**Kick-off: driverless pallet stacker with load stabiliser**

An integrator of bag-filling lines wants 60 laser-guided stackers a year. They carry palletised sacks from the filler to conveyors and stands. Loose sacks slide off in bends, so the truck must hold the load down from above. The plants' own fitters will service it with hand tools.

**Load**
- 1,400 kg, centred 600 mm from the fork face
- Euro pallet, 800 x 1,200 mm, entered from its short side through openings 100 mm high
- Top of load 1,200 to 1,500 mm above the forks
- Hold-down force 1.5 to 2.5 kN, at every lift height

**Work**
- Pick up from the floor; set down with the forks at up to 1,500 mm
- Forks rise at 0.1 m/s or more, laden
- Travel at 1.3 m/s laden, and stop within 1.5 m
- One 8-hour shift at a mean 1.4 kW; the plants have 48 V chargers, and short top-up charges at stations are allowed

**Site**
- Dry halls, IP20; floor steps up to 10 mm
- At most 1,250 mm wide and 2,450 mm long
- Doors 2.9 m high; 4.2 m clear height at the stations
- At most 2,100 kg unladen
- Stations leave the floor free to a height of 200 mm
- Navigation reflectors are already up, centred 2.5 m above the floor

**Safety**
- ISO 3691-4 for driverless trucks
- 25 mm finger gaps to ISO 13854 beside everything that rises
- People must be detected in both directions of travel

We are a welding and machine shop for special trucks. We have no casting or press tooling, and this volume won't bring any. Welded frames will distort a little, and our fitters must be able to correct for that at assembly.

# The design

Lengths along the truck (y) count from near the front corners of the body toward the forks. Masses of my own pieces are estimates until the first truck is weighed.

## Carrying 1,400 kg without a counterweight

**1. Load case.** The payload is 13.7 kN at y 1,450. My mass budget is 1,600 kg. The pieces add up to nearer 1,820 kg, centred at y 545, so I size with that.

**2. Legs inside the forks.** A counterbalanced truck at the length limit has about 1,300 mm of body behind the fork face. With its axle 150 mm behind that face, the load pulls with 1,400 x 0.75 = 1,050 kg m. A 2,100 kg truck centred 0.5 m behind the axle gives the same, so it has no reserve. I put two legs under the forks instead, with rollers at y 1,550, beyond the load's centre. Forks and legs enter the pallet together.

**3. Legs.** Each is 120 x 55 mm S355. The rollers carry 1,820 x 435/1,440 + 1,400 x 1,340/1,440 = 1,850 kg, so a leg takes 9.1 kN. Where the root radius ends, 790 mm from the bogie, this gives 9,100 x 790 / 60,500 = 119 MPa. The R60 roots and the flanks are milled, so that no flame-cut edge bears this bending. Four 80 mm rollers in two rocking bogies take 463 kg each, against 700 rated.

**4. Hollow forks.** Each fork is two 25 mm ribs with a 6 mm top plate between them. It comes down over its leg with 10 mm to spare on each side and 6 mm above. Lowered, its top is at 95 mm for the 100 mm opening. The two ribs, 65 mm deep, bear half the payload and half the presser's 1.9 kN: (6,870 x 600 + 950 x 670) / 35,200 = 135 MPa at the heel. A tube between the shanks makes both ribs share the moment.

## Steering and standing firm on a narrow track

**5. One steered drive wheel.** Two differential wheels can't steer this truck, because the load rollers don't swivel and would scrub sideways. One 250 mm wheel turning ±90° on a slewing bearing can. The traction motor stands still above it, so its cables never twist.

- **Traction:** 8 N m x 25 x 0.95 = 190 N m, or 1.5 kN at the floor. Rolling at 2% takes 0.63 kN. 2,900 rpm / 25 gives 1.5 m/s.
- **Steering:** the drive end carries 1,370 kg, of which the castors take about 2.8 kN, leaving 10.6 kN on the wheel. Turning it on the spot takes about 0.6 x 10,600 x 0.028 = 180 N m. The servo gives 55 x 5 x 0.95 = 261 N m.
- **Brake:** 16 N m x 25 / 0.125 m = 3.2 kN, which stops 3,220 kg from 1.5 m/s in 1.1 m if the tyre grips. That takes a friction of 3.2/10.6 = 0.30, and more when braking forks first, which unloads the wheel.

**6. Castors that lock.** The pallet's openings keep the bogies only 380 mm apart, which is narrow under a raised load. Two sprung castors, 730 mm apart, widen the stance. Rigid castors would lift the drive wheel off its grip on a step, while sprung ones are soft in roll. So a hydraulic strut stands over each: it damps while the truck travels, and locks for stacking and in a stop.

## Lifting the load and its presser together

**7. The presser rides on the carriage.** On the fixed mast it could not follow a rising load. On the carriage it holds at any height, and adds about 104 kg to the lift. Two posts run on rollers in channels on the carriage's sides.

- Two 32/25 cylinders at 15 bar pull down with 0.94 kN. With about 1.0 kN of weight that makes 1.9 kN.
- The pad reaches 1,060 to 1,690 mm above the forks.
- It floats on four sprung pins with 20.5 mm of travel, so it tilts to uneven sacks.

**8. Two-stage mast, chained 2:1.** The rams move 800 mm and the forks 1,600.

- Force: 2 x 1,731 kg + 123 kg gives 35 kN. Two 40 mm rams need 140 bar plus friction; relief is at 180.
- Speed: 8.5 l/min over 2,513 mm² is 56 mm/s, so 113 mm/s at the forks.
- One central ram of 57 mm bore would also lift this. It loses because it would stand before the wall's middle slot, where the rear scanner's lead comes through. Two rams push straight behind the rails.
- The payload puts 13.7 x 0.833 / (2 x 0.45) = 12.7 kN on each inner-mast roller, against 31 kN static.

**9. A mast that can be set plumb.** Welding shifts the chassis more than a mast tolerates. Feet and ties therefore stand on shim packs, with holes 6 to 8 mm over bolt size under thick washers.

## Seeing, stopping and lasting a shift

**10. Sight.** The navigation scanner's window is at 2,503 to 2,523 mm, on a pole. With the forks carried at 635 mm and a 1,500 mm load, the presser's top is at about 2,400, below that plane. Raised forks also clear the view of the rear safety scanner between the legs.

**11. Stop chain.** Scanners, stop buttons and side bumpers feed a two-channel safety controller. It opens the line contactor, removes the torque enable, and cuts brake and valves through separate relays.

**12. Battery.** 48 V x 258 Ah = 12.4 kWh. It rolls out sideways on ten rollers.

**13. Lines.** Hoses and cables to the carriage run over pulleys outboard of the chain sheaves, clamped at both ends. Everything in the hood meets at one plug, so the hood slides off.

## Making 60 a year by cutting and welding

- **Chassis, mast, carriage:** laser- or flame-cut plate, sawn bar and tube, and one rolled channel, MAG welded. Welding jigs suit this volume; castings don't.
- **Drive plate:** both steering seats are milled in one set-up after welding, since they fix the gear mesh.
- **Stubs, pins, sheaves:** turned. Ring gear and pinion: turned and hobbed.
- **Hood and crown:** ABS sheet formed on a one-sided mould, which asks for 2° of draft, then routed.
- **Bought:** drive gearbox, motors, brake, cylinders, power pack, chains, rollers, castors, scanners, battery and controls.

## Putting it together, and reaching it later

1. Weld the chassis, mill the seats, paint.
2. Fit scanners and bogies, then castors and drive unit from below, motors from above.
3. Slide carriage and inner mast into the outer mast.
4. Stand the rams on the base, lower the mast over them, shim it plumb, bolt it and fit the chains.
5. Lower the stabiliser into the carriage's channels.
6. Fit power pack, electrical plate, bumpers and lines.
7. Roll in the battery; fit pole and hood.

For service, the drive end is jacked under two pads behind the skirt. A bogie drops out once its two rocking stops are screwed out, its pin's two set screws are backed off and the pin is drawn. Hand tools alone aren't shown to be enough for the drive unit: it leaves downward, so the jacking height and a support for it have to be worked out.

## Check against the brief

Three changes asked for below are not yet in the model that follows, and they hold up the release: the scanners round the lift, the castors' unlocking at a step and the presser's pressure sensor.

| Target | Verdict |
|---|---|
| 1,400 kg at 600 mm | Static strength met by calculation at the legs' roots and the forks' heels: 119 and 135 MPa, against about 335 at yield; load test to follow. Weld fatigue and the fork shanks, slotted for the carriage bars, have to be worked out before release |
| Euro pallet | Met: forks 570 mm across, 95 mm high |
| Forks to 1,500 mm | Met: 1,695 |
| Load tops 1,200 to 1,500 mm | Met: 1,060 to 1,690 |
| Hold-down 1.5 to 2.5 kN | Met by calculation while pressing: 1.9 kN. Not shown for the ride: the cylinders are then locked, so settling sacks relieve the pad, and its switches trip at only 65 N. A pressure sensor must make it press again |
| Forks 0.1 m/s | Met by calculation: 0.11 |
| 1.3 m/s laden | Met by calculation: 1.5 m/s |
| Stop in 1.5 m | To be tested: from 1.5 m/s, 1.1 m of braking leaves about 0.25 s for scanner, relays and brake to react. Their times have to be added up first; if they take longer, the speed must come down towards 1.3 m/s, which needs 0.85 m |
| 8 hours at 1.4 kW | Met only with top-ups: 11.2 kWh is 90% of the battery, and lead-acid should give no more than 80%, so the stations must supply at least 1.3 kWh |
| 48 V | Met for voltage; the buyer must be asked for the chargers' curve and current, as the contacts take 100 A |
| IP20 | To be tested |
| 10 mm steps | **Missed** from rest, to be tested rolling: bogies can follow 13 mm, and castors rise 13 mm and drop 5, but a laden truck must cross the step rolling. From rest its front rollers need about 8 kN, and the drive pulls 450/0.125 = 3.6 kN at most. So the vehicle computer must back a truck that has stopped at a step away from it, with the castors unlocked (the model still locks them at creep speed) so that they can't hold the drive wheel off the floor, and take the step at a run; the speed for this has to be found by test |
| 1,250 x 2,450 mm | Met as drawn: 1,108 x 2,199; width to be checked again with the added scanners |
| Doors 2.9 m, stations 4.2 m | Met: 2,576 travelling, about 3,665 at full reach |
| 2,100 kg | Met by estimate, about 1,820; to be weighed |
| Floor free to 200 mm | Met: legs and bumpers stay under 175 |
| Reflectors at 2.5 m | Met while travelling. Open at the stations: above travel height the presser crosses the navigation scanner's view to the rear, so the reflectors left in view must be checked on the buyer's layout |
| ISO 3691-4, detection both ways | To be tested; the margin against tipping must be calculated first, in bends on sprung castors and with the load raised on locked ones |
| 25 mm finger gaps | **Missed** in several places: kept to guards, portal and ties, but the lowered forks come within 10 mm of the legs' sides and 6 mm of their tops, the guide feet pass the skirt's tail at 7 mm, and mast and presser run 5 mm beside their rails. Safety scanners must watch every side from which these places can be reached, and shut the lift and presser valves while anyone is near. Their fields have to be worked out and may cost width, and the buyer must be asked whether they may stand in for the missing gaps |

Trade-offs I accept:

- The legs bend about 6 mm under load, out of 28 mm of ground clearance.
- The mast's bare joints bed in under the first heavy lifts, so plumb is checked again after the load test.

design.py (build123d, millimetres) builds the pieces and their assembly, and ends with product, the parts list, where each made piece names the folder of its shop programs. Its other words: bodies: what moves as one, the first standing still; joins: how the copies of a body hold; joints: a tree, each at 0 in the pose drawn; stops: copies that meet at the end of a range; couples: gears, screws, belts and cables; followers: pushed along until they touch; rolls: how it runs on the floor; springs: their two ends; cables: drawn only; order: each copy with the way it comes from, and how far; show: about six seconds of the product at work; along: threaded on before the wire is fixed; carries: the load of its use; yearly: how many are made in a year; spec: the ratings, loads, sizes and flows of such a product; drives: what moves each axis; tools: tool points with their payload. Part 1 of 7:

FILE: design.py
"""Laser-guided pallet stacker with a two-stage mast and a load stabiliser. The hood faces -y, the forks +y."""

import functools
import math

from build123d import *


# Body
HALF_W = 520
FRONT_Y = -105
CORNER_Y = 5
FLAT_HALF = 340  # the skirt's flat front
SKIRT_BOTTOM, SKIRT_TOP, SKIRT_T, SKIRT_BEND = 35, 520, 6, 50
SKIRT_TAIL, SKIRT_END = 170, 690  # past the rear wall the skirt runs on only behind the bumper
INNER_HALF = HALF_W - SKIRT_T
SLANT = math.degrees(math.atan2(CORNER_Y - FRONT_Y, HALF_W - FLAT_HALF))
FIELD_TOP, FIELD_RUN = 95, 75  # the raised edge over the scanner's field, and how far it runs round the right corner
NOTCH_TOP, NOTCH_X, NOTCH_RUN = 215, -270, 125  # the scanner's notch in the left corner
SLIT_Y, SLIT_Z, SLIT = 90, 278, (10, 150)
WELD_GAP = 0.5
FINGER_GAP = 25  # ISO 13854: what rises past the portal, its guards and the mast's ties keeps this far from them
JACK_X, JACK_PAD, JACK_PAD_T = 230, (60, 50), 10  # a jack goes under either pad, behind the skirt's raised edge

# Base frame and legs
BASE_BOTTOM, BASE_TOP, BASE_END = 28, 83, 700
LEG_X, LEG_W, LEG_TIP_W, LEG_KNEE, LEG_END = 190, 120, 92, 900, 1450  # the forks come down over the legs with 10 to spare on each side
LEG_ROOT_R = 60  # root radii and flanks are milled, so no flame-cut edge bears the legs' bending
CHEEK_T, CHEEK_LAP, CHEEK_NOSE = 10, 80, 35
BOGIE_Y, BOGIE_Z, BOGIE_HALF, BOGIE_T, BOGIE_PLAY = 1550, 52, 52, 8, 0.5
BOGIE_ROCK, ROCK_PIN_R, ROCK_PIN_D, ROCK_HOLE_D = 7.2, 28, 8, 15  # it rides a step of 13 before the pin stops it; the screwed pin is set flush with threadlocker
LOAD_ROLLER_D, LOAD_ROLLER_W, LOAD_HUB_D = 80, 54, 60
AXLE_SPAN = LOAD_ROLLER_W + 2 * BOGIE_PLAY
AXLE_END_D, AXLE_COLLAR_D, AXLE_COLLAR_W = 16, 26, 24
PIN_D, PIN_PLAY = 20, 0.5  # cheeks and lugs are tacked with their pin in place
PIN_GROOVE_D, PIN_GROOVE_W, PIN_SCREW_L = 17, 5.2, 16  # a set screw in each cheek keeps the bogie's flush pin

# Walls, deck and portal
WALL_Y, WALL_T = 565, 15  # the face that the mast stands against
WALL_BACK = WALL_Y - WALL_T
DRIVE_PLATE_Z, DRIVE_PLATE_T = 400, 20
DRIVE_PLATE_TOP = DRIVE_PLATE_Z + DRIVE_PLATE_T
DUCT_Z, DUCT_SLOT, DUCT_HOLE = 465, (150, 50), 50  # hoses and cables pass under the deck
BUSH_WALL, BUSH_LIP = 2, 2  # rubber grommets line the cable holes
DECK_T = 8
BULKHEAD_Y, BULKHEAD_T, BULKHEAD_TOP = 255, 8, 1358
BAY_Y = BULKHEAD_Y + BULKHEAD_T
SILL_W, SILL_H, SILL_THREAD = 40, 70, 16
RUNNER_W, RUNNER_H, RUNNER_YS = 15, 70, (290, 523)
BED_ROLLER_D, BED_ROLLER_W, BED_Z, BED_XS = 50, 24, 575, range(-400, 401, 200)  # the battery rolls out sideways
BAY_BAR, BAY_BAR_L, BAY_BAR_Z, BAY_BAR_MITRE = (10, 25), 1030, 630, 60  # two bars guide the battery, a third holds its tray down
UPRIGHT_X = 405
GUARD_T, GUARD_LAP, GUARD_END, GUARD_BOTTOM, GUARD_TOP = 5, 20, 670, 175, 1146
BEAM_BOTTOM, BEAM_TOP, CAP_W, CAP_T = 1444, 1544, 30, 10
BEAM_Y, PORTAL_TOP = WALL_BACK - WALL_T, BEAM_TOP + CAP_T  # the beam laps the front of the uprights
LIFT_PAD_W, LIFT_PAD_T, LIFT_THREAD = 40, 20, 16  # two swivel hoist rings are screwed in to sling the truck, over its centre of mass
BEAM_BOLT_X, BEAM_BOLT_Z = 348, 1490
RAIL_W, RAIL_H, RAIL_WALL = 111, 50, 16  # one rolled channel for mast and guides
TRACK = RAIL_W - 2 * RAIL_WALL  # 1.3 over the rollers takes the rolling tolerance of 0.5; the tracks are greased, not painted
RIB_X, RIB_T, RIB_FOOT = 100, 10, 50
RIB_WAY_D, RIB_WAY_Y, RIB_WAYS = 70, 185, (940, 1060, 1180)
SHELF_Z, SHELF_T, SHELF_FRONT = 1270, 15, 5
FLOOR_HOLES = [(-300, -52), (-440, 330), (440, 330)]  # cable ways in the drive plate
GREASE_AT, GREASE_D = (0, -28), 30  # a brush reaches the ring gear's teeth from above

# Drive and steering
STEER_Y, STEER_RANGE = 110, 90
WHEEL_D, WHEEL_W, WHEEL_RIM_D, WHEEL_PCD, WHEEL_WEB = 250, 80, 200, 80, (-30, -20)
HUB_T = 15.5
AXLE_Z = WHEEL_D / 2
AXLE_D, LAYSHAFT_X, LAYSHAFT_D = 40, 85, 25
INPUT_R, HELICAL_R, BEVEL_R, CROWN_R = 15, 70, 14, 75  # pitch radii: 25 to 1 in all
CHAMBER_Z, GEAR_Z = (256, 308), (270, 296)
GEAR_MODULE, RING_TEETH, PINION_TEETH, BACKLASH, ROOT_FILLET = 2.5, 110, 22, 0.3, 0.95
RING_Z, RING_T, RING_BORE, RING_RECESS = 335, 28, 190, 3  # the recess centres the slewing ring
PINION_T, PINION_BORE, KEY_W, KEYWAY_TO = 32, 22, 6, 13.8
PINION_Z = RING_Z - 2
STEER_MOTOR_X = -GEAR_MODULE * (RING_TEETH + PINION_TEETH) / 2
SLEW_BORE, SLEW_D, SLEW_W, SLEW_PITCH, SLEW_PCI, SLEW_PCO, SLEW_SINK = 115, 240, 28, 178, 139, 217, 8.6
SLEW_Z = RING_Z + RING_T - RING_RECESS
COUPLING_Z, COUPLING_HUB, COUPLING_GAP = 376, 26, 4  # it takes 0.4 of offset between motor and gearbox; their spigots leave 0.1
ADAPTOR_D, ADAPTOR_SPIGOT, ADAPTOR_BORE = 162, 100, 80
SPIGOT_FIT = 0.1  # in the drive plate's two seats, which are machined in one set-up after welding and so fix the steering mesh
ADAPTOR_T = DRIVE_PLATE_Z - SLEW_Z - SLEW_W
MOTOR_D, MOTOR_L, MOTOR_FLANGE, MOTOR_FLANGE_T, MOTOR_BOLTS, MOTOR_SHAFT = 180, 240, 190, 15, 160, 20
MOTOR_TOP = DRIVE_PLATE_TOP + MOTOR_L
BRAKE_D, BRAKE_L, BRAKE_PCD, BRAKE_DISC_T, BRAKE_SWITCH_OUT = 128, 48, 112, 9, 76
ENCODER_PCD = 72
SERVO_FLANGE, SERVO_FLANGE_T, SERVO_BOLTS, SERVO_PILOT, SERVO_L = 110, 12, 86, 70, 270
ZERO_X, ZERO_CAM_Z, SENSOR_D, SENSOR_L, SENSOR_GAP = 157, 365, 18, 75, 4

# Sprung castors
CASTOR_X, CASTOR_Y, CASTOR_H, CASTOR_D, CASTOR_W, CASTOR_TRAIL = 365, 145, 165, 125, 50, 40
CASTOR_PLATE, CASTOR_BOLTS = (140, 110, 8), (105, 80)
ARM_PIVOT_X, ARM_PIVOT_Z, ARM_W, ARM_T, ARM_BEND, ARM_NOSE, ARM_TAIL, ARM_H = 480, 215, 150, 10, 12, 225, 25, 77
ARM_LIFT, ARM_DROOP = 6.5, 2.5  # the castor rises 13 and drops 5; as the drive tyre wears, the stop rod is screwed up from above
LUG_T, LUG_R, LUG_PLAY = 10, 30, 2
SPRING_X, SPRING_D, SPRING_WIRE, SPRING_COILS, SPRING_FREE = 265, 70, 10, 12, 215
SEAT_T, SEAT_SPIGOT, SEAT_BORE, STOP_WASHER_D = 15, 25, 24, 36
SPRING_Z = CASTOR_H + ARM_T + SEAT_T
SPRING_L = DRIVE_PLATE_Z - SEAT_T - SPRING_Z
STOP_REACH = ARM_PIVOT_X - SPRING_X + STOP_WASHER_D / 2
UPPER_STOP_Z = SPRING_Z + SEAT_SPIGOT + STOP_REACH * math.tan(math.radians(ARM_LIFT))
LOWER_STOP_Z = ARM_PIVOT_Z - (ARM_PIVOT_Z - CASTOR_H) / math.cos(math.radians(ARM_DROOP)) - STOP_REACH * math.tan(math.radians(ARM_DROOP))
LOCK_D, LOCK_L, LOCK_BORE, LOCK_ROD_D, LOCK_NECK_D, LOCK_NUT_H = 60, 150, 32, 22, 24, 10  # a hydraulic strut damps each arm, and locks it for stacking
LOCK_TRAVEL, LOCK_PISTON_Z, LOCK_PLUG_Z = (-6, 14), 290, 440

# Mast: heights are given with the forks down
MAST_Y, MAST_STROKE, MAST_RISE = 705, 800, 270
FORK_RISE = 2 * MAST_RISE
MAST_BACK, MAST_FRONT = MAST_Y - RAIL_W / 2, MAST_Y + RAIL_W / 2
INNER_X, RAIL_GAP = 191, 5  # the back of the inner rail's web
OUTER_X = INNER_X + RAIL_GAP + RAIL_H
INNER_BOTTOM, INNER_TOP, OUTER_TOP = 100, 1625, 1440
# The mast is set plumb on shim packs, drawn at their middle thickness, and then clamped through oversize holes under thick washers
FOOT_SHIM_T, TIE_SHIM, TIE_SHIM_T, SET_WASHER_T = 2, 50, 3, 6
FOOT_HOLE_D, TIE_HOLE_D, BEAM_HOLE_D = 22, 18, 24
FOOT_T, FOOT_BACK, FOOT_END, FOOT_BOLT_X, FOOT_BOLT_YS = 20, 600, 325, 295, (625, 672)
FOOT_TOP = BASE_TOP + FOOT_SHIM_T + FOOT_T
GUSSET_T, GUSSET_L = 15, 140
TIE_T, TIE_HALF, TIE_WINDOW, WEB_T, WEB_H, WEB_L = 20, 372, 200, 20, 120, 162
LOW_TIE_FACE, TIE_FACE = (y + TIE_SHIM_T + TIE_T for y in (WALL_Y, WALL_BACK))
LOW_TIE_Z, LOW_TIE_HALF, TIE_BOLT_X, TIE_BOLT_ZS = 260, 345, 312, (288, 352)
TOP_PLATE = (670, 130, 15)
CROSSHEAD_Z, CROSSHEAD_H, CROSSHEAD_T = 1320, 80, 50
INNER_TIE_H, INNER_TIE_T = 100, 15
ROLLER_D, ROLLER_W, ROLLER_BORE = 77.7, 23, 40
ROLLER_SET = (TRACK - ROLLER_D) / 2  # the welding jigs set the rollers against the flanges that they bear on, so the mast stands plumb and the forks level
MAST_ROLLERS = [(MAST_Y - ROLLER_SET, 150), (MAST_Y + ROLLER_SET, 600)]
CARRIAGE_ROLLERS = [(MAST_Y - ROLLER_SET, 160), (MAST_Y + ROLLER_SET, 560)]
STUB_COLLAR_D, STUB_COLLAR, STUB_L, STUB_PILOT_D, STUB_PILOT, STUB_PLAY = 48, 7, 35, 25, 4, 1.5
STUB_HOLE, STUB_HOLE_POINT = 5.5, 7.5  # blind in the inner rail, whose web is the track of the carriage's thrust pads
THRUST_D, THRUST_SHANK_D, THRUST_SHANK = 30, 16, 8
SHIM_T, THRUST_PLAY = 0.5, 0.3  # the shim behind each thrust pad is chosen to suit the welded width
THRUST_T = RAIL_GAP + RAIL_H - RAIL_WALL - STUB_L - SHIM_T - THRUST_PLAY
SHEAVE_Z, CHAIN_X, CHAIN_R, CHAIN_H = 1535, 224, 78, 18
SHEAVE_D, SHEAVE_W, SHEAVE_GROOVE = 160, 48, 30  # the groove is to ISO 4347 for leaf chain BL634
PULLEY_X, PULLEY_W, PULLEY_GROOVE, PULLEY_R = 318, 44, 10.5, 74
LINE_D, LINE_OFFSETS = 10, (-13, 0, 13)  # two hoses and a cable run over each pulley
CLAMP, CLAMP_LINES, CLAMP_BOLTS, CLAMP_Z = (62, 30, 66), 54, 48, 1340
ANCHOR_LUG_Z, ANCHOR_LUG_T, CHAIN_LUG_Z = 1100, 20, 400
ANCHOR_SHANK, ANCHOR_HEAD, ANCHOR_RISE = 100, 50, 35
RAM_X, RAM_Y, RAM_PORT_Z, PISTON_L = 165, 622, 410, 30
STAY_Z, STAY_T, STAY_BACK, STAY_PLAY = 1255, 8, 580, 1
STAY_LUG_W, STAY_LUG_T, STAY_HOLES = 46, 15, [(278, 606), (278, 636)]
LIFT_RAM = dict(tube=48, bore_d=40, rod_d=30, foot=BASE_TOP, floor=430, stroke=MAST_STROKE, top=CROSSHEAD_Z - FINGER_GAP)

# Carriage and forks
FORK_W, FORK_H, FORK_T, FORK_L, FORK_TOP = 190, 65, 6, 1150, 95  # for the 100 high entry of a Euro pallet
FORK_FACE, FORK_HEEL, FORK_TAPER, FORK_TIP_W = 850, 30, 170, 80
FORK_TIP = FORK_FACE + FORK_L
FORK_DEEP_RUN, FORK_TONGUE = 400, 38  # the ribs keep their full depth this far out, and the top plate runs this far back between the shanks
ROLLER_WINDOW = (76, 190)  # the load rollers rise into it as their bogie rocks
FORK_RIB_T, SHANK_BACK, CARRIAGE_TOP = 25, 766, 620
CHEEK_BACK, CHEEK_BOTTOM, CHEEK_R = 675, 110, 50
CHEEK_X = LEG_X - FORK_W / 2 + FORK_RIB_T  # the cheek's outer face
STUB_REACH = INNER_X - RAIL_H - RAIL_GAP - CHEEK_X  # the carriage's stubs are this much longer than the others
FORK_RIB_X = 2 * LEG_X - CHEEK_X  # the outer rib's inner face
NOSE_T, NOSE_L, NOSE_H, NOSE_TIP_H, NOSE_RAMP = 20, 150, 30, 8, 30
NOSE_ANGLE = math.degrees(math.atan2((FORK_W - FORK_TIP_W) / 2, FORK_TAPER))
LEAD_HOLE, LEAD_HOLE_D = (802, 220), 18
HEEL_TUBE_Y, HEEL_TUBE_Z = 818, 155  # a tube between each fork's two shanks makes them share its moment
BAR_HALF, BAR_H, BAR_T, BAR_ZS = 370, 80, 20, (270, 540)
SIDE_T, SIDE_BACK, SIDE_KNEE, SIDE_BOTTOM, SIDE_TOP = 15, 655, 712, 200, 860  # the side plates carry the stabiliser's guides
TIP_CELL_Y, TIP_CELL_BOLTS = FORK_TIP - 72, 36
HEEL_SWITCH = (815, 125)  # it looks at the deck of a Euro pallet, 100 to 144 high
BOX_SIZE, BOX_BOLTS, BOX_AT = (64, 70, 32), 80, (765, 450)
HEIGHT_ENCODER, PRESS_ENCODER = (715, 320), (802, 600)  # (y, z) on the left mast web and the left side plate
WIRE_BOLTS, WIRE_OUTLET, WIRE_PLUG = 90, (-40, 50, 80), (20, 46, 50)

# Stabiliser: it rides on the carriage. Its guides and cylinders are given with the forks down, its frame and pad with the forks raised
GUIDE_X = BAR_HALF + SIDE_T
GUIDE_BOTTOM, GUIDE_TOP, GUIDE_FOOT_T, GUIDE_FOOT_END, GUIDE_FOOT_TIP = 120, 1040, 12, 507, 44
POST_X, POST_Y, POST_W, POST_D, POST_WALL = 485, 650, 60, 80, 4
POST_BOTTOM, POST_TOP, POST_CAP_T, POST_CABLE_Z = 1146, 2260, 10, 2140
CARRIER_W, CARRIER_T, CARRIER_BOTTOM, CARRIER_LAP, POST_ROLLER_ZS = 60, 15, 970, 200, (1000, 1230)
CARRIER_X = POST_X - POST_W / 2 - CARRIER_T
GUARD_X = POST_X + POST_W / 2 + FINGER_GAP  # the guard's inner face
# Beside each roller a hook reaches round a fin on the guide, so that thrust pads hold the post both ways
FIN_X, FIN_T, FIN_W, FIN_ROOT = 415, 10, 35, POST_Y + RAIL_W / 2
HOOK_T, HOOK_TIP, HOOK_PAD_Y, HOOK_THROAT, HOOK_END = 25, 710, 724, 745, 762
HOOK_X = FIN_X - THRUST_PLAY - THRUST_T - SHIM_T  # the face that carries the pad
EYE_Z, EYE_D, EYE_W, EYE_PIN_D, EYE_LUG_T = 142, 32, 12, 12, 8  # each cylinder stands on a spherical bearing, and so takes no side load
PRESS_DOWN, PRESS_UP = 300, 330  # the pad stands 1060 to 1690 above the forks, at any height of lift
PRESS_RAM = dict(tube=40, bore_d=32, rod_d=25, foot=162, floor=220, stroke=PRESS_DOWN + PRESS_UP, top=915)
PRESS_PORT_ZS = (178, 203)
FRAME_WALL, FRAME_END, END_CAP_T, CROSS_YS = 3, 2030, 3, (1090, 1930)
FRAME_Z = POST_TOP - POST_D / 2
PAD_HALF, PAD_BACK, PAD_FRONT, PAD_Z, FOAM_T = 500, 1010, 2030, 1995, 75
PAD_Y = (PAD_BACK + PAD_FRONT) / 2
TRAY_T, TRAY_H, TRAY_RIB, TRAY_RIB_WALL = 2, 45, 40, 2
TRAY_Z = PAD_Z + FOAM_T
TRAY_RIB_TOP = TRAY_Z + TRAY_T + TRAY_RIB
FLOAT_X, FLOAT_LUG, FLOAT_LUG_Z, FLOAT_LUG_T, FLOAT_PIN_D, FLOAT_PIN_L = 400, 60, 2185, 15, 16, 40
FLOAT_YS = (CROSS_YS[0] + (POST_W + FLOAT_LUG) / 2, CROSS_YS[1] - (POST_W + FLOAT_LUG) / 2)
FLOAT_BORE, FLOAT_BUSH_D, FLOAT_BUSH_LIP, FLOAT_WASHER_T = 20, 23, 1.5, 3  # 2 of play round each pin lets the pad tilt to an uneven load
FLOAT_HEAD_Z = FLOAT_LUG_Z + FLOAT_LUG_T + FLOAT_BUSH_LIP + FLOAT_WASHER_T
FLOAT_TRAVEL = FLOAT_LUG_Z - FLOAT_HEAD_Z + FLOAT_PIN_L
BOSS_D, BOSS_H, BOSS_PILOT_D = 26, FLOAT_HEAD_Z - FLOAT_PIN_L - TRAY_RIB_TOP, 16
FLOAT_SPRING_D, FLOAT_SPRING_WIRE, FLOAT_SPRING_L = 36, 3, FLOAT_LUG_Z - TRAY_RIB_TOP
FLOAT_SPRING_COILS, FLOAT_SPRING_FREE = 8, 80  # 65 N on a corner trips its switch, and 320 N closes all four
CONTACT_IN, SPLITTER_X = 60, 100  # a switch stands inboard of each pin; their leads meet in a box on the near cross rail

# Hood and crown
HOOD_BACK, HOOD_TOP, HOOD_DRAFT, HOOD_GAP = 245, BULKHEAD_TOP, 2, 2
HOOD_SHEET, HOOD_WALL, CROWN_SHEET, CROWN_WALL = 8, 3.8, 3, 2.85  # forming thins the sheet
HOOD_BOW, HOOD_CORNER, HOOD_EDGE = 1400, 60, 50
BAND_TOP, BAND_PROUD, LEDGE_RUN, LEDGE_ANGLE = 555, 4, 52, 35
RECESS_Y = -55
RECESS = [(208, 1116), (280, 1264)]  # half width and height of the recess floor, at its foot and its head
PANEL = [(203, 1125), (267, 1257)]
WINDOW = [(203, 1143), (256, 1241)]
PANEL_T = 3
PANEL_SCREWS = [(-170, 1133), (-10, 1133), (170, 1133), (-240, 1249), (-10, 1249), (240, 1249)]
DISPLAY_AT, DISPLAY, DISPLAY_BODY, DISPLAY_BOLTS = (110, 1198), (190, 96), (160, 76), (176, 76)
KEY_AT, SOCKET_AT = (-212, 1217), (230, 1224)
BUTTONS = [(-163 + 35 * k, 1214) for k in range(5)]
SMALL_BUTTONS = [(-132 + 34 * k, 1165) for k in range(4)]
LAMP_X, LAMP_ZS, LAMP_LENS, MARKER_X, MARKER_Z = 348, (845, 906, 967), (64, 42), 425, 1075
SLOT_Z, SLOT = 582, (36, 90)
STOP_X, STOP_Y, AERIAL_AT = 410, 140, (-190, 215)
TAB_Y, TAB_ZS, TAB_T, TAB_H, TAB_HOLE = 220, (700, 1200), 6, 40, 11  # the screws clamp steel sleeves, round which the hood can grow with heat
SEAL_W, SEAL_T = 12, 15  # the hood's back edge presses a third into a sponge strip on the bulkhead
COVER_HALF, COVER_T, COVER_FLANGE, COVER_SCREW_X, COVER_SCREW_DROP = 70, 2, 32, 58, 20  # a cover closes the slot behind the pole from below
COVER_SEAL_W, COVER_SEAL_T, COVER_GAP = 15, 6, 4
COVER_Z = HOOD_TOP + (BULKHEAD_Y - HOOD_BACK) * math.tan(math.radians(HOOD_DRAFT)) - (HOOD_WALL + COVER_GAP) / math.cos(math.radians(HOOD_DRAFT))
CROWN_H, CROWN_BOW, CROWN_ROUND = 55, 1560, 138
CROWN_HALF, CROWN_DEEP, CROWN_END = 422, 126, 62
CROWN_SCREWS = [(-411, 0), (411, 0), (-110, -112), (110, -112), (-110, 112), (110, 112)]
COUPLER_SCREW_X, COUPLER_SCREW_Z, COUPLER_PLATE_T, COUPLER_BOLTS = 134, 500, 6, 112

# Scanner pole
POLE_Y, POLE_D, POLE_WALL, POLE_TOP, POLE_SLOT = 70, 90, 4, 2415, 100
POLE_FOOT, POLE_FOOT_T, POLE_BOLTS, POLE_WAY = 130, 12, 100, 40
POLE_Z = SHELF_Z + SHELF_T + POLE_FOOT_T
HEAD_D, HEAD_T, LEVEL_Z, LEVEL_PCD = 170, 10, 2455, 144
NAV_D, NAV_H, NAV_PCD = 120, 85, 90
FLASHER_Z, FLASHER, FLASHER_BOLTS = 2238, (30, 90), 72

# Safety scanners and bumpers
SCANNER, SCANNER_EYE, SCANNER_BOLTS = (140, 150, 130), 65, (100, 60)
FRONT_SCANNER = (-357, -30, 45)
REAR_SCANNER = (0, 682, 88)
SCANNER_PLATE_T, SCANNER_PLATE_W, SCANNER_PLATE_BOTTOM = 8, 148, 38
# The front scanner's carrier stands on three die springs: its two upper screws set the pitch by 1.3 degrees each way, and their slots the roll
TILT_PIVOT_Z, TILT_SCREW_X, TILT_SCREW_Z, TILT_SLOT, TILT_SPRING_D, TILT_SPRING_L = 80, 45, 208, 15, 20, 20
FRONT_PLATE_Y = FRONT_SCANNER[1] + SCANNER_PLATE_T + TILT_SPRING_L
SCANNER_CHEEK_T, SCANNER_CHEEK_YS = 6, (-20, 50)  # two cheeks brace the front plate, and carry the shield clear of the scanner
SHIELD_T, SHIELD_GAP, SHIELD_BOTTOM, SHIELD_TOP, SHIELD_SCREW_Y, SHIELD_SCREW_ZS = 3, 6, 104, 204, -125, (125, 175)
SHIELD_HALF = SCANNER_PLATE_W / 2 + SCANNER_CHEEK_T  # inside
CHIN_BOTTOM, CHIN_H, CHIN_T, CHIN_SCREW_Z, CHIN_SCREW_X = 30, 32, 5, 52, 40
BUMPER_START, BUMPER_END, BUMPER_Z, BUMPER_H, BUMPER_T, STRIP_T = 20, 1292, 104, 138, 10, 24
BUMPER_SCREWS = [(y, BUMPER_Z + dz) for y in (110, 500) for dz in (-40, 40)]
BUMPER_CABLE_Y, BUMPER_CABLE_HOLE = 330, 14
RETURN_X, RETURN_W, RETURN_H, RETURN_WALL, END_PLATE_W, END_PLATE_T = 436, 60, 50, 3, 76, 10
RETURN_MITRE = 30  # it leads in a pallet that stands up to 50 aside
BRACE, BRACE_WALL, BRACE_Z, BRACE_FOOT_T, BRACE_FOOT_H, BRACE_BOLT_XS = 40, 3, 60, 10, 50, (422, 460)
BRACE_Y, BRACE_THREAD = BASE_END + BRACE_FOOT_T, 20
BUFFER_X, BUFFER_Z, BUFFER_D, BUFFER_L = 510, 86, 80, 45

# Battery, hydraulics and electrics; places on the bulkhead are (x, z)
BATTERY, LID_T, LID_PLAY = (966, 262, 650), 3, 3
BATTERY_Y, BATTERY_Z = (BAY_Y + WALL_BACK) / 2, BED_Z + BED_ROLLER_D / 2
LID_FRONT, TRAY_LIP = -109, 27  # the hold-down bar lies over the tray's lip, so the lid lifts clear of it
HOLD_DOWN_Z = BATTERY_Z + BATTERY[2] + LID_PLAY + BAY_BAR[0] / 2
LATCH, LATCH_L, LATCH_BOLTS, LATCH_BOLT_X = (30, 60, 5), 150, 100, 502
LATCH_X = BATTERY[0] / 2 + 2
PACK_AT, PACK_OUT, PACK_BOLTS = (385, 840), 95, (176, 36)
TRACTION_AT, TRACTION_BOX = (0, 920), (165, 212, 70)
STEERING_AT, PUMP_DRIVE_AT, SMALL_DRIVE_BOX = (0, 1140), (225, 1130), (150, 120, 55)
CONTACTOR_AT, CHARGE_CONTACTOR_AT, CONTACTOR_BOX = (210, 900), (210, 780), (100, 70, 75)
FUSE_AT, CONTROL_FUSE_AT, STEERING_FUSE_AT, FUSE_BOX = (210, 1000), (210, 1044), (0, 1053), (120, 36, 30)
PLUG_AT, PLUG_BOX = (310, 1305), (110, 70, 32)  # on the battery's side, where a hand parts it with the hood on
BATTERY_WAY, BATTERY_WAY_D, BATTERY_LEADS = (150, PLUG_AT[1]), 60, [(-9, 9), (9, -9)]  # a membrane seals round both leads
HORN_AT, HOOD_SOCKET_AT = (215, 650), (-330, 1295)
HOOD_BOX_AT, HOOD_BOX = (-300, 40), (110, 70, 35)  # (x, y) under the hood's top
FAN_AT, FAN_BOLTS, FAN_WAY = (215, -10), 71.5, 76  # (x, y) on the drive plate: filtered air from under the truck keeps the battery's gas out of the hood
FILTER_T, FAN_T, FAN_GUARD_T = 10, 25, 3
E_PLATE_AT, E_PLATE, E_PLATE_BOLTS, E_SPACER = (-322, 915), (344, 630, 5), (314, 600), 12
E_PLATE_Y = BULKHEAD_Y - E_SPACER - E_PLATE[2]
CONVERTER_AT, CONVERTER_BOX = (-390, 1140), (160, 100, 45)
RADIO_AT, RADIO_BOX = (-230, 1140), (110, 90, 32)
COMPUTER_AT, COMPUTER_BOX = (-322, 990), (260, 130, 55)
DIN_AT, DIN_L, DIN_BOLTS = (-322, 830), 320, 296
RELAY_X, SAFETY_X, IO_X, TERMINAL_X, BRAKE_RELAY_X = -469, -400, -300, -222, -175
BOARD_AT, BOARD, BOARD_BOLTS, BOARD_RISE = (-370, 690), (140, 90, 1.6), (130, 80), 10
BOARD_OUTPUTS, BOARD_INPUTS = [(x, -38) for x in (*range(-51, 0, 13), *range(12, 52, 13))], [(45, 38), (20, 38), (-45, 38)]  # its terminals
CHARGE_AT, CHARGE, CHARGE_BOLTS, CHARGE_PITCH = (380, 290), (200, 130, 12), (176, 106), 56  # (y, z) on the left side
EARTH_AT = (0, 630)
TIE_MOUNT_H, FORK_LEAD_Z = 4, FORK_TOP + FORK_RISE - 15  # a tied lead's middle lies this far off its face
EAR, MODULE_BASE, TERMINAL_H = 8, 6, 12  # a module's holes lie this far in from its edges, in a base this thick

PITCH = {3: 0.5, 4: 0.7, 5: 0.8, 6: 1, 8: 1.25, 10: 1.5, 12: 1.75, 16: 2}
CLEAR = {3: 3.4, 4: 4.5, 5: 5.5, 6: 6.6, 8: 9, 10: 11, 12: 13.5, 16: 17.5}
CLIP = {20: (19, 1.2, 2.6, 4, 4, 2, 3.6), 35: (33, 1.5, 3.9, 5.6, 5, 2.5, 5), 40: (37.5, 1.75, 4.4, 6, 5, 2.5, 5.6)}  # DIN 471: groove, thickness, width, lug height and width, hole, gap
BORE_CLIP = {47: (49.5, 1.75, 4.4, 6.4, 2.5, 7.3), 72: (75, 2.5, 6.4, 7.8, 3, 9.6)}  # DIN 472: groove, thickness, width, lug height, hole, gap
SEAT_FIT = 0.01  # k6 under a bearing's inner ring
HUB_FIT = 0.02  # N7 round an outer ring that turns
RUNNING_FIT = 0.05

X, Y, Z, NX, NY, NZ = (1, 0, 0), (0, 1, 0), (0, 0, 1), (-1, 0, 0), (0, -1, 0), (0, 0, -1)
SIDES = (1, -1)


def sin(angle):
    return math.sin(math.radians(angle))


def cos(angle):
    return math.cos(math.radians(angle))


def tan(angle):
    return math.tan(math.radians(angle))


def at(x=0, y=0, z=0, axis=Z, turn=0):
    """A place whose z runs along axis; where that lies level, its y points up."""
    across = X if axis[2] else (-axis[1], axis[0], 0)
    return Location(Plane((x, y, z), x_dir=across, z_dir=axis)) * Rot(0, 0, turn)


def grid(size, centre=(0, 0)):
    """The corners of a rectangle, or the ends of a line."""
    return sorted({(centre[0] + i * size[0] / 2, centre[1] + j * size[1] / 2) for i in SIDES for j in SIDES})


def ring(diameter, count, centre=(0, 0), start=0):
    return [(centre[0] + diameter / 2 * cos(start + 360 * k / count), centre[1] + diameter / 2 * sin(start + 360 * k / count)) for k in range(count)]


def mirrored(points):
    """The right half of an outline, followed by its left half."""
    return [*points, *((-x, y) for x, y in reversed(points))]


def ears(box, centre=(0, 0)):
    """The screw holes of an electric module: four, or two on a narrow one."""
    return grid((box[0] - 2 * EAR, box[1] - 2 * EAR if box[1] > 80 else 0), centre)


# Features: each works in the sketch or part that is being built
def span(x0, x1, y0, y1, radius=0, mode=Mode.ADD):
    with Locations(((x0 + x1) / 2, (y0 + y1) / 2)):
        if radius:
            RectangleRounded(x1 - x0, y1 - y0, radius, mode=mode)
        else:
            Rectangle(x1 - x0, y1 - y0, mode=mode)


def outline(points, mode=Mode.ADD):
    area = sum(a[0] * b[1] - a[1] * b[0] for a, b in zip(points, [*points[1:], points[0]]))
    Polygon(*(points if area > 0 else points[::-1]), align=None, mode=mode)


def holes(diameter, points):
    with Locations(*points):
        Circle(diameter / 2, mode=Mode.SUBTRACT)


def block(x0, x1, y0, y1, z0, z1, mode=Mode.ADD):
    with Locations(((x0 + x1) / 2, (y0 + y1) / 2, (z0 + z1) / 2)):
        Box(x1 - x0, y1 - y0, z1 - z0, mode=mode)


def rod(diameter, length, *places, mode=Mode.ADD):
    with Locations(*(places or [at()])):
        Cylinder(diameter / 2, length, align=(Align.CENTER, Align.CENTER, Align.MIN), mode=mode)


def bore(diameter, length, *places):
    rod(diameter, length, *places, mode=Mode.SUBTRACT)


def countersink(size, *places):
    """ISO 10642, 90 degrees, into the face at each place."""
    with Locations(*places):
        Cone(1.12 * size, size / 2, 0.62 * size, align=(Align.CENTER, Align.CENTER, Align.MIN), mode=Mode.SUBTRACT)


def section_of(points):
    """Half section of a round piece, from (diameter, z) pairs."""
    with BuildSketch(Plane.XZ) as half:
        outline([(d / 2, z) for d, z in points])
    return half.sketch


def box_section(width, height, wall):
    with BuildSketch() as section:
        RectangleRounded(width, height, 2 * wall)
        RectangleRounded(width - 2 * wall, height - 2 * wall, wall, mode=Mode.SUBTRACT)
    return section.sketch


def rail_section():
    """The back of the web lies on x = 0, the flanges point to +x."""
    with BuildSketch() as section:
        span(0, RAIL_H, -RAIL_W / 2, RAIL_W / 2)
        span(RAIL_WALL, RAIL_H, RAIL_WALL - RAIL_W / 2, RAIL_W / 2 - RAIL_WALL, mode=Mode.SUBTRACT)
    return section.sketch


def flange(x, y, heading, length, height, thickness, radius):
    """A flange folded up from a sheet on z = 0, where its flat ends at (x, y) toward heading."""
    outer = radius + thickness
    plane = Plane((x, y, 0), x_dir=(cos(heading), sin(heading), 0), z_dir=(sin(heading), -cos(heading), 0))
    with BuildPart() as fold:
        with BuildSketch(plane):
            with Locations((0, outer)):
                Circle(outer)
                Circle(radius, mode=Mode.SUBTRACT)
            span(0, outer, 0, outer, mode=Mode.INTERSECT)
            span(radius, outer, outer, height)
        extrude(amount=length / 2, both=True)
    return fold.part


def clip_groove(size, z, shaft):
    """The corners of a DIN 471 groove that begins at z."""
    groove, thickness = CLIP[size][:2]
    return [(shaft, z), (groove, z), (groove, z + thickness + 0.1), (shaft, z + thickness + 0.1)]


def gear_outline(teeth):
    """Involute teeth, 20 degrees, the first on +x."""
    pitch = GEAR_MODULE * teeth / 2
    base, tip, root = pitch * cos(20), pitch + GEAR_MODULE, pitch - 1.25 * GEAR_MODULE

    def half_tooth(radius):
        pressure = math.acos(min(base / radius, 1))
        return math.degrees((math.pi * GEAR_MODULE - BACKLASH) / (4 * pitch) + tan(20) - math.radians(20) - math.tan(pressure) + pressure)

    def point(radius, angle):
        return (radius * cos(angle), radius * sin(angle), 0)

    lean = 20 if base < root else 0  # of the flank where the root fillet joins it
    blend = root + ROOT_FILLET * (1 - sin(lean))
    foot = max(base, blend)
    land = half_tooth(foot) + math.degrees(ROOT_FILLET * cos(lean) / root)
    edges = []
    for k in range(teeth):
        middle, following = 360 * k / teeth, 360 * (k + 1) / teeth
        for side in SIDES:
            edges.append(Edge.make_three_point_arc(*(point(r, middle + side * half_tooth(r)) for r in (foot, (foot + tip) / 2, tip))))
            if foot > blend:
                edges.append(Edge.make_line(*(point(r, middle + side * half_tooth(foot)) for r in (blend, foot))))
            edges.append(Edge.make_tangent_arc(point(root, middle + side * land), point(1, middle + side * (land - 90)), point(blend, middle + side * half_tooth(foot))))
        edges.append(Edge.make_three_point_arc(*(point(tip, middle + side * half_tooth(tip)) for side in (-1, 0, 1))))
        edges.append(Edge.make_line(point(root, middle + land), point(root, following - land)))
    return Face(Wire(edges))


# Chassis: one MAG weldment, painted after welding
def body_plan(inset, back):
    """The skirt's outline seen from above, so far inside its outer face."""
    with BuildSketch() as plan:
        outline(mirrored([(FLAT_HALF, FRONT_Y), (HALF_W, CORNER_Y), (HALF_W, back + inset)]))
        fillet([v for v in plan.vertices() if v.Y < CORNER_Y + 1], SKIRT_BEND + SKIRT_T)
        if inset:
            offset(amount=-inset, kind=Kind.INTERSECTION)
    return plan.sketch


def leg_flank(stock=0):
    """From the root to the wheel cheek, measured from the leg's middle."""
    return [(LEG_W / 2 + stock, BASE_END), (LEG_W / 2 + stock, LEG_KNEE), (LEG_TIP_W / 2 + stock, LEG_END - CHEEK_LAP - 3)]


def make_base_frame(stock=0):
    """stock: what the flame leaves on the legs' flanks."""
    tongue, lap = LEG_TIP_W / 2 - CHEEK_T, leg_flank()[-1][1]
    flank = [*leg_flank(stock), (tongue, lap), (tongue, LEG_END)]
    with BuildPart() as frame:
        with BuildSketch() as plan:
            outline(mirrored([(INNER_HALF, WALL_BACK), (INNER_HALF, BASE_END), *((LEG_X + x, y) for x, y in mirrored(flank))]))
            fillet([v for v in plan.vertices() if abs(v.Y - BASE_END) < 1 and abs(v.X) < LEG_X + LEG_W], LEG_ROOT_R)
            fillet([v for v in plan.vertices() if abs(v.Y - lap) < 1 and abs(abs(abs(v.X) - LEG_X) - tongue) < 1], 2.5)
            holes(16, FOOT_BOLTS)
            holes(CLEAR[12], RAM_FEET)
            holes(8, [EARTH_AT])
        extrude(amount=BASE_TOP - BASE_BOTTOM)
        countersink(12, *(at(x, y) for x, y in RAM_FEET))
        bore(10, BRACE_THREAD, *BRACE_HOLES)
        bore(8.5, BRACE_THREAD + 2.2, *BRACE_HOLES)
        with Locations(*(place * Pos(0, 0, BRACE_THREAD + 2.2) for place in BRACE_HOLES)):
            Cone(8.5 / 2, 0, 2.6, align=(Align.CENTER, Align.CENTER, Align.MIN), mode=Mode.SUBTRACT)
    return frame.part


RAM_FEET = [(side * RAM_X, RAM_Y) for side in SIDES]
FOOT_BOLTS = [(side * FOOT_BOLT_X, y) for side in SIDES for y in FOOT_BOLT_YS]
BRACE_HOLES = [at(side * x, BASE_END, BRACE_Z - BASE_BOTTOM, NY) for side in SIDES for x in BRACE_BOLT_XS]


def make_wheel_cheek():
    with BuildPart() as cheek:
        with BuildSketch() as side:
            span(LEG_END - CHEEK_LAP - BOGIE_Y, CHEEK_NOSE, BASE_BOTTOM - BOGIE_Z, BASE_TOP - BOGIE_Z)
            fillet(side.vertices().group_by(Axis.X)[-1], 15)
            holes(PIN_D, [(0, 0)])
            holes(ROCK_PIN_D, [(-ROCK_PIN_R, 0)])
        extrude(amount=CHEEK_T)
        bore(5, BASE_TOP - BOGIE_Z, at(z=CHEEK_T / 2, axis=Y))
    return cheek.part


def make_skirt():
    with BuildPart() as skirt:
        extrude(body_plan(0, SKIRT_END), amount=SKIRT_TOP)
        extrude(body_plan(SKIRT_T, BASE_END), amount=SKIRT_TOP, mode=Mode.SUBTRACT)
        block(-HALF_W, HALF_W, WALL_Y, BASE_END, SKIRT_TAIL, SKIRT_TOP, Mode.SUBTRACT)
        split(bisect_by=Plane.XY.offset(SKIRT_BOTTOM))
        for side, start, run, top in ((1, NOTCH_X, FIELD_RUN, FIELD_TOP), (-1, NOTCH_X, NOTCH_RUN, NOTCH_TOP)):
            x, y = FLAT_HALF + run * cos(SLANT), FRONT_Y + run * sin(SLANT)
            with BuildSketch():
                outline([(start, FRONT_Y - 40), (side * (x + 40 * sin(SLANT)), FRONT_Y - 40), (side * (x + 40 * sin(SLANT)), y - 40 * cos(SLANT)),
                         (side * (x - 40 * sin(SLANT)), y + 40 * cos(SLANT)), (start, y + 40 * cos(SLANT))])
            extrude(amount=top, mode=Mode.SUBTRACT)
        with BuildSketch(Plane.YZ):
            with Locations((SLIT_Y, SLIT_Z)):
                SlotOverall(SLIT[1], SLIT[0], rotation=90)
            with Locations(*BUMPER_SCREWS):
                Circle(3)
            with Locations((BUMPER_CABLE_Y, BUMPER_Z)):
                Circle(BUMPER_CABLE_HOLE / 2)
        extrude(amount=HALF_W, both=True, mode=Mode.SUBTRACT)
        bore(6, SKIRT_T, *(at(-HALF_W, y, z, X) for y, z in grid(CHARGE_BOLTS, CHARGE_AT)))
        bore(30, SKIRT_T, *(at(-HALF_W, y, z, X) for y, z in grid((0, CHARGE_PITCH), CHARGE_AT)))
        bore(CLEAR[6], SKIRT_T, *(at(side * COUPLER_SCREW_X, FRONT_Y, COUPLER_SCREW_Z, Y) for side in SIDES))
    return skirt.part


def make_drive_plate():
    steer, servo = (0, STEER_Y), (STEER_MOTOR_X, STEER_Y)
    with BuildPart() as plate:
        with BuildSketch():
            add(body_plan(SKIRT_T, WALL_BACK))
            holes(ADAPTOR_SPIGOT, [steer])
            holes(CLEAR[8], ring(SLEW_PCI, 12, steer))
            holes(10, grid((MOTOR_BOLTS, MOTOR_BOLTS), steer))
            holes(SERVO_PILOT, [servo])
            holes(8, grid((SERVO_BOLTS, SERVO_BOLTS), servo))
            holes(SENSOR_D, [(ZERO_X, STEER_Y)])
            holes(12, grid((2 * SPRING_X, 0), (0, CASTOR_Y)))
            holes(LOCK_NECK_D + 1, grid((2 * CASTOR_X, 0), (0, CASTOR_Y)))
            holes(DUCT_HOLE, FLOOR_HOLES)
            holes(GREASE_D, [GREASE_AT])
            holes(FAN_WAY, [FAN_AT])
            holes(4, FAN_SCREWS)
        extrude(amount=DRIVE_PLATE_T)
        countersink(8, *(at(x, y, DRIVE_PLATE_T, NZ) for x, y in ring(SLEW_PCI, 12, steer)))
    return plate.part


FAN_SCREWS = grid((FAN_BOLTS, FAN_BOLTS), FAN_AT)
WALL_HOLES = [side * PULLEY_X for side in SIDES]


def make_rear_wall():
    with BuildPart() as wall:
        with BuildSketch():
            span(-INNER_HALF, INNER_HALF, BASE_TOP, SKIRT_TOP)
            with Locations((0, DUCT_Z)):
                SlotOverall(*DUCT_SLOT, mode=Mode.SUBTRACT)
            holes(DUCT_HOLE, [(x, DUCT_Z) for x in WALL_HOLES])
            holes(12, [(side * TIE_BOLT_X, z) for side in SIDES for z in TIE_BOLT_ZS])
            holes(24, scanner_holes(REAR_SCANNER[2]))  # for the driver
        extrude(amount=WALL_T)
    return wall.part


def make_deck():
    with BuildPart() as deck:
        with BuildSketch():
            span(-INNER_HALF, INNER_HALF, BULKHEAD_Y, WALL_BACK)
            for x in (-220, 220):  # hand holes over the hose duct
                span(x - 150, x + 150, RUNNER_YS[0] + 40, RUNNER_YS[1] - 40, 30, Mode.SUBTRACT)
        extrude(amount=DECK_T)
    return deck.part


def make_bulkhead():
    with BuildPart() as bulkhead:
        with BuildSketch() as face:
            span(-HALF_W, HALF_W, SKIRT_TOP, BULKHEAD_TOP)
            fillet(face.vertices().group_by(Axis.Y)[-1], 10)
            holes(BATTERY_WAY_D, [BATTERY_WAY])
            holes(6, [*BULKHEAD_MODULE_HOLES, *ears(PLUG_BOX, PLUG_AT), *ears(PLUG_BOX, HOOD_SOCKET_AT), *grid(E_PLATE_BOLTS, E_PLATE_AT), HORN_AT, *COVER_SCREWS])
            holes(8, grid(PACK_BOLTS, PACK_AT))
        extrude(amount=BULKHEAD_T)
    return bulkhead.part


COVER_SCREWS = grid((2 * COVER_SCREW_X, 0), (0, COVER_Z - COVER_SCREW_DROP))
BULKHEAD_MODULE_HOLES = [*ears(TRACTION_BOX, TRACTION_AT), *ears(SMALL_DRIVE_BOX, STEERING_AT), *ears(SMALL_DRIVE_BOX, PUMP_DRIVE_AT),
                         *ears(CONTACTOR_BOX, CONTACTOR_AT), *ears(CONTACTOR_BOX, CHARGE_CONTACTOR_AT),
                         *(hole for place in (FUSE_AT, CONTROL_FUSE_AT, STEERING_FUSE_AT) for hole in ears(FUSE_BOX, place))]


SILL_L = WALL_BACK - BAY_Y
SILL_HOLES = [at(LATCH_BOLT_X - HALF_W + SILL_W / 2, SILL_H / 2, (SILL_L + side * LATCH_BOLTS) / 2, NY) for side in SIDES]


def make_sill():
    with BuildPart() as sill:
        block(-SILL_W / 2, SILL_W / 2, -SILL_H / 2, SILL_H / 2, 0, SILL_L)
        bore(8, SILL_THREAD, *SILL_HOLES)
        bore(6.8, SILL_THREAD + 2, *SILL_HOLES)
        with Locations(*(place * Pos(0, 0, SILL_THREAD + 2) for place in SILL_HOLES)):
            Cone(3.4, 0, 2, align=(Align.CENTER, Align.CENTER, Align.MIN), mode=Mode.SUBTRACT)
    return sill.part


def make_runner():
    with BuildPart() as runner:
        block(-RUNNER_W / 2, RUNNER_W / 2, -RUNNER_H / 2, RUNNER_H / 2, SILL_W - HALF_W, HALF_W - SILL_W)
        bore(12, RUNNER_W, *(at(-RUNNER_W / 2, BED_Z - SKIRT_TOP - RUNNER_H / 2, x, X) for x in BED_XS))
    return runner.part


def make_battery_guide():
    """Its long face lies on the wall; the mitred ends lead the battery in."""
    thickness, width = BAY_BAR
    with BuildPart() as bar:
        with BuildSketch(Plane.XZ):
            outline([(x, end * (BAY_BAR_L / 2 - x * tan(BAY_BAR_MITRE))) for end in SIDES for x in (end * thickness / 2, -end * thickness / 2)])
        extrude(amount=width / 2, both=True)
    return bar.part

def make_portal_upright():
    with BuildPart() as upright:
        with BuildSketch():
            Rectangle(HALF_W - UPRIGHT_X, WALL_T)
        extrude(amount=PORTAL_TOP - SKIRT_TOP)
    return upright.part


def make_guide_guard():
    """Covers the stabiliser's guide from the side, and stiffens the upright. It lies on its outer face; x runs back from the portal."""
    height = GUARD_TOP - GUARD_BOTTOM
    with BuildPart() as guard:
        with BuildSketch() as face:
            span(2 * GUARD_T, GUARD_END - WALL_Y, -height / 2, height / 2)
            fillet(face.vertices().group_by(Axis.X)[-1], 10)
        extrude(amount=GUARD_T)
        add(flange(2 * GUARD_T, 0, 180, height, GUARD_X + GUARD_T - HALF_W + GUARD_LAP, GUARD_T, GUARD_T))
    return guard.part


def make_jack_post():
    with BuildPart() as post:
        extrude(box_section(BRACE, BRACE, BRACE_WALL), amount=DRIVE_PLATE_Z - FIELD_TOP - JACK_PAD_T)
    return post.part


def make_jack_pad():
    with BuildPart() as pad:
        with BuildSketch() as plan:
            span(-JACK_PAD[0] / 2, JACK_PAD[0] / 2, -BRACE / 2, JACK_PAD[1] - BRACE / 2)
            fillet(plan.vertices().group_by(Axis.Y)[-1], 10)
            holes(JACK_PAD_T, [(0, 0)])  # vents the post
        extrude(amount=JACK_PAD_T)
    return pad.part


def make_portal_beam():
    with BuildPart() as beam:
        with BuildSketch():
            span(-HALF_W, HALF_W, 0, BEAM_TOP - BEAM_BOTTOM)
            holes(BEAM_HOLE_D, grid((2 * BEAM_BOLT_X, 0), (0, BEAM_BOLT_Z - BEAM_BOTTOM)))
        extrude(amount=WALL_T)
    return beam.part


def make_beam_cap():
    with BuildPart() as cap:
        with BuildSketch():
            Rectangle(CAP_W, CAP_T)
        extrude(amount=2 * HALF_W)
    return cap.part


def make_lifting_pad():
    with BuildPart() as pad:
        with BuildSketch():
            RectangleRounded(HALF_W - UPRIGHT_X, LIFT_PAD_W, 3)
            holes(LIFT_THREAD, [(0, 0)])
        extrude(amount=LIFT_PAD_T)
    return pad.part


def make_pole_rib():
    foot, deck = BULKHEAD_Y - RIB_FOOT, SKIRT_TOP + 120
    with BuildPart() as rib:
        with BuildSketch():
            outline([(foot, DRIVE_PLATE_TOP), (BULKHEAD_Y, DRIVE_PLATE_TOP), (BULKHEAD_Y, SHELF_Z), (SHELF_FRONT + 20, SHELF_Z), (SHELF_FRONT + 20, SHELF_Z - 40), (foot, deck)])
            holes(RIB_WAY_D, [(RIB_WAY_Y, z) for z in RIB_WAYS])
        extrude(amount=RIB_T)
    return rib.part


def make_pole_shelf():
    with BuildPart() as shelf:
        with BuildSketch() as plan:
            span(-RIB_X - 2 * RIB_T, RIB_X + 2 * RIB_T, SHELF_FRONT - POLE_Y, BULKHEAD_Y - POLE_Y)
            fillet(plan.vertices().group_by(Axis.Y)[0], 20)
            holes(POLE_WAY, [(0, 0)])
            holes(10, grid((POLE_BOLTS, POLE_BOLTS)))
        extrude(amount=SHELF_T)
    return shelf.part


def make_hood_tab():
    with BuildPart() as tab:
        with BuildSketch() as face:
            span(-20, BULKHEAD_Y - TAB_Y - 0.4, -TAB_H / 2, TAB_H / 2)
            fillet(face.vertices().group_by(Axis.X)[0], 10)
            holes(6, [(0, 0)])
        extrude(amount=TAB_T)
    return tab.part


def scanner_holes(height):
    return grid(SCANNER_BOLTS, (0, height + (SCANNER_EYE + SCANNER[1]) / 2))


TILT_PIVOT, TILT_SCREWS = (0, TILT_PIVOT_Z), grid((2 * TILT_SCREW_X, 0), (0, TILT_SCREW_Z))


def make_front_scanner_plate():
    with BuildPart() as plate:
        with BuildSketch():
            span(-SCANNER_PLATE_W / 2, SCANNER_PLATE_W / 2, SCANNER_PLATE_BOTTOM, DRIVE_PLATE_Z)
            holes(8, TILT_SCREWS)
            holes(CLEAR[8], [TILT_PIVOT])
            holes(CLEAR[6], grid((2 * CHIN_SCREW_X, 0), (0, CHIN_SCREW_Z)))
        extrude(amount=SCANNER_PLATE_T)
    return plate.part


def make_scanner_cheek():
    """x runs along the truck's y; its arm passes above the scanner's window."""
    (front, back), tip, top = SCANNER_CHEEK_YS, FRONT_SCANNER[1] - SCANNER[2], SHIELD_TOP - 3 * SHIELD_T
    with BuildPart() as cheek:
        with BuildSketch() as side:
            outline([(front, SCANNER_PLATE_BOTTOM), (FRONT_PLATE_Y + 2 * SCANNER_PLATE_T, SCANNER_PLATE_BOTTOM), (back, top), (back, DRIVE_PLATE_Z), (front, DRIVE_PLATE_Z),
                     (front, top), (tip, top), (tip, SHIELD_BOTTOM), (front, SHIELD_BOTTOM)])
            fillet([v for v in side.vertices() if v.Y < DRIVE_PLATE_Z - 1], 8)
            holes(5, [(SHIELD_SCREW_Y, z) for z in SHIELD_SCREW_ZS])
        extrude(amount=SCANNER_CHEEK_T)
    return cheek.part


def make_rear_scanner_plate():
    with BuildPart() as plate:
        with BuildSketch() as face:
            span(-SCANNER_PLATE_W / 2, SCANNER_PLATE_W / 2, BASE_TOP, REAR_SCANNER[2] + SCANNER[1] + 5)
            fillet(face.vertices().group_by(Axis.Y)[-1], 10)
            holes(CLEAR[6], scanner_holes(REAR_SCANNER[2]))
        extrude(amount=SCANNER_PLATE_T)
    return plate.part


def make_bogie_plate():
    axles = grid((2 * BOGIE_HALF, 0), (0, LOAD_ROLLER_D / 2 - BOGIE_Z))
    with BuildPart() as plate:
        with BuildSketch() as side:
            outline(mirrored([(BOGIE_HALF + 18, -30), (BOGIE_HALF + 18, 4), (25, 22)]))
            fillet(side.vertices(), 12)
            holes(PIN_D, [(0, 0)])
            holes(AXLE_END_D, axles)
            holes(ROCK_HOLE_D, [(-ROCK_PIN_R, 0)])
        extrude(amount=BOGIE_T)
    return plate.part


def make_roller_axle():
    end, seat = AXLE_END_D - RUNNING_FIT, PIN_D + SEAT_FIT
    half = [(AXLE_COLLAR_D, AXLE_COLLAR_W / 2), (seat, AXLE_COLLAR_W / 2), (seat, AXLE_SPAN / 2 - 0.5), (seat - 1, AXLE_SPAN / 2), (end, AXLE_SPAN / 2),
            (end, AXLE_SPAN / 2 + BOGIE_T - 1), (end - 1, AXLE_SPAN / 2 + BOGIE_T - 0.5), (0, AXLE_SPAN / 2 + BOGIE_T - 0.5)]
    with BuildPart() as axle:
        revolve(section_of([*half, *((d, -z) for d, z in reversed(half))]), Axis.Z)
    return axle.part


def turned_pin(half):
    """Alike at both ends, from the (diameter, z) pairs of one."""
    with BuildPart() as pin:
        revolve(section_of([*half, *((d, -z) for d, z in reversed(half))]), Axis.Z)
    return pin.part


def make_bogie_pin():
    d, end, near = PIN_D - RUNNING_FIT, LEG_TIP_W / 2 - PIN_PLAY, (LEG_TIP_W - CHEEK_T - PIN_GROOVE_W) / 2
    return turned_pin([(d, near), (PIN_GROOVE_D, near), (PIN_GROOVE_D, near + PIN_GROOVE_W), (d, near + PIN_GROOVE_W), (d, end - 0.5), (d - 1, end), (0, end)])


def make_load_roller_hub():
    with BuildPart() as hub:
        rod(LOAD_HUB_D, LOAD_ROLLER_W, at(z=-LOAD_ROLLER_W / 2))
        bore(40, LOAD_ROLLER_W, at(z=-LOAD_ROLLER_W / 2))
        bore(47 - HUB_FIT, LOAD_ROLLER_W, at(z=AXLE_COLLAR_W / 2), at(z=-AXLE_COLLAR_W / 2, axis=NZ))
    return hub.part


def tyre(diameter, inside, width):
    with BuildPart() as tread:
        rod(diameter, width, at(z=-width / 2))
        fillet(tread.edges().filter_by(GeomType.CIRCLE), 0.06 * width)
        bore(inside, width, at(z=-width / 2))
    return tread.part


def make_load_roller_tread():
    return tyre(LOAD_ROLLER_D, LOAD_HUB_D, LOAD_ROLLER_W)


# Sprung castors
CASTOR_PIN_GRIP = ARM_W + 2 * (LUG_PLAY + LUG_T + PIN_PLAY)
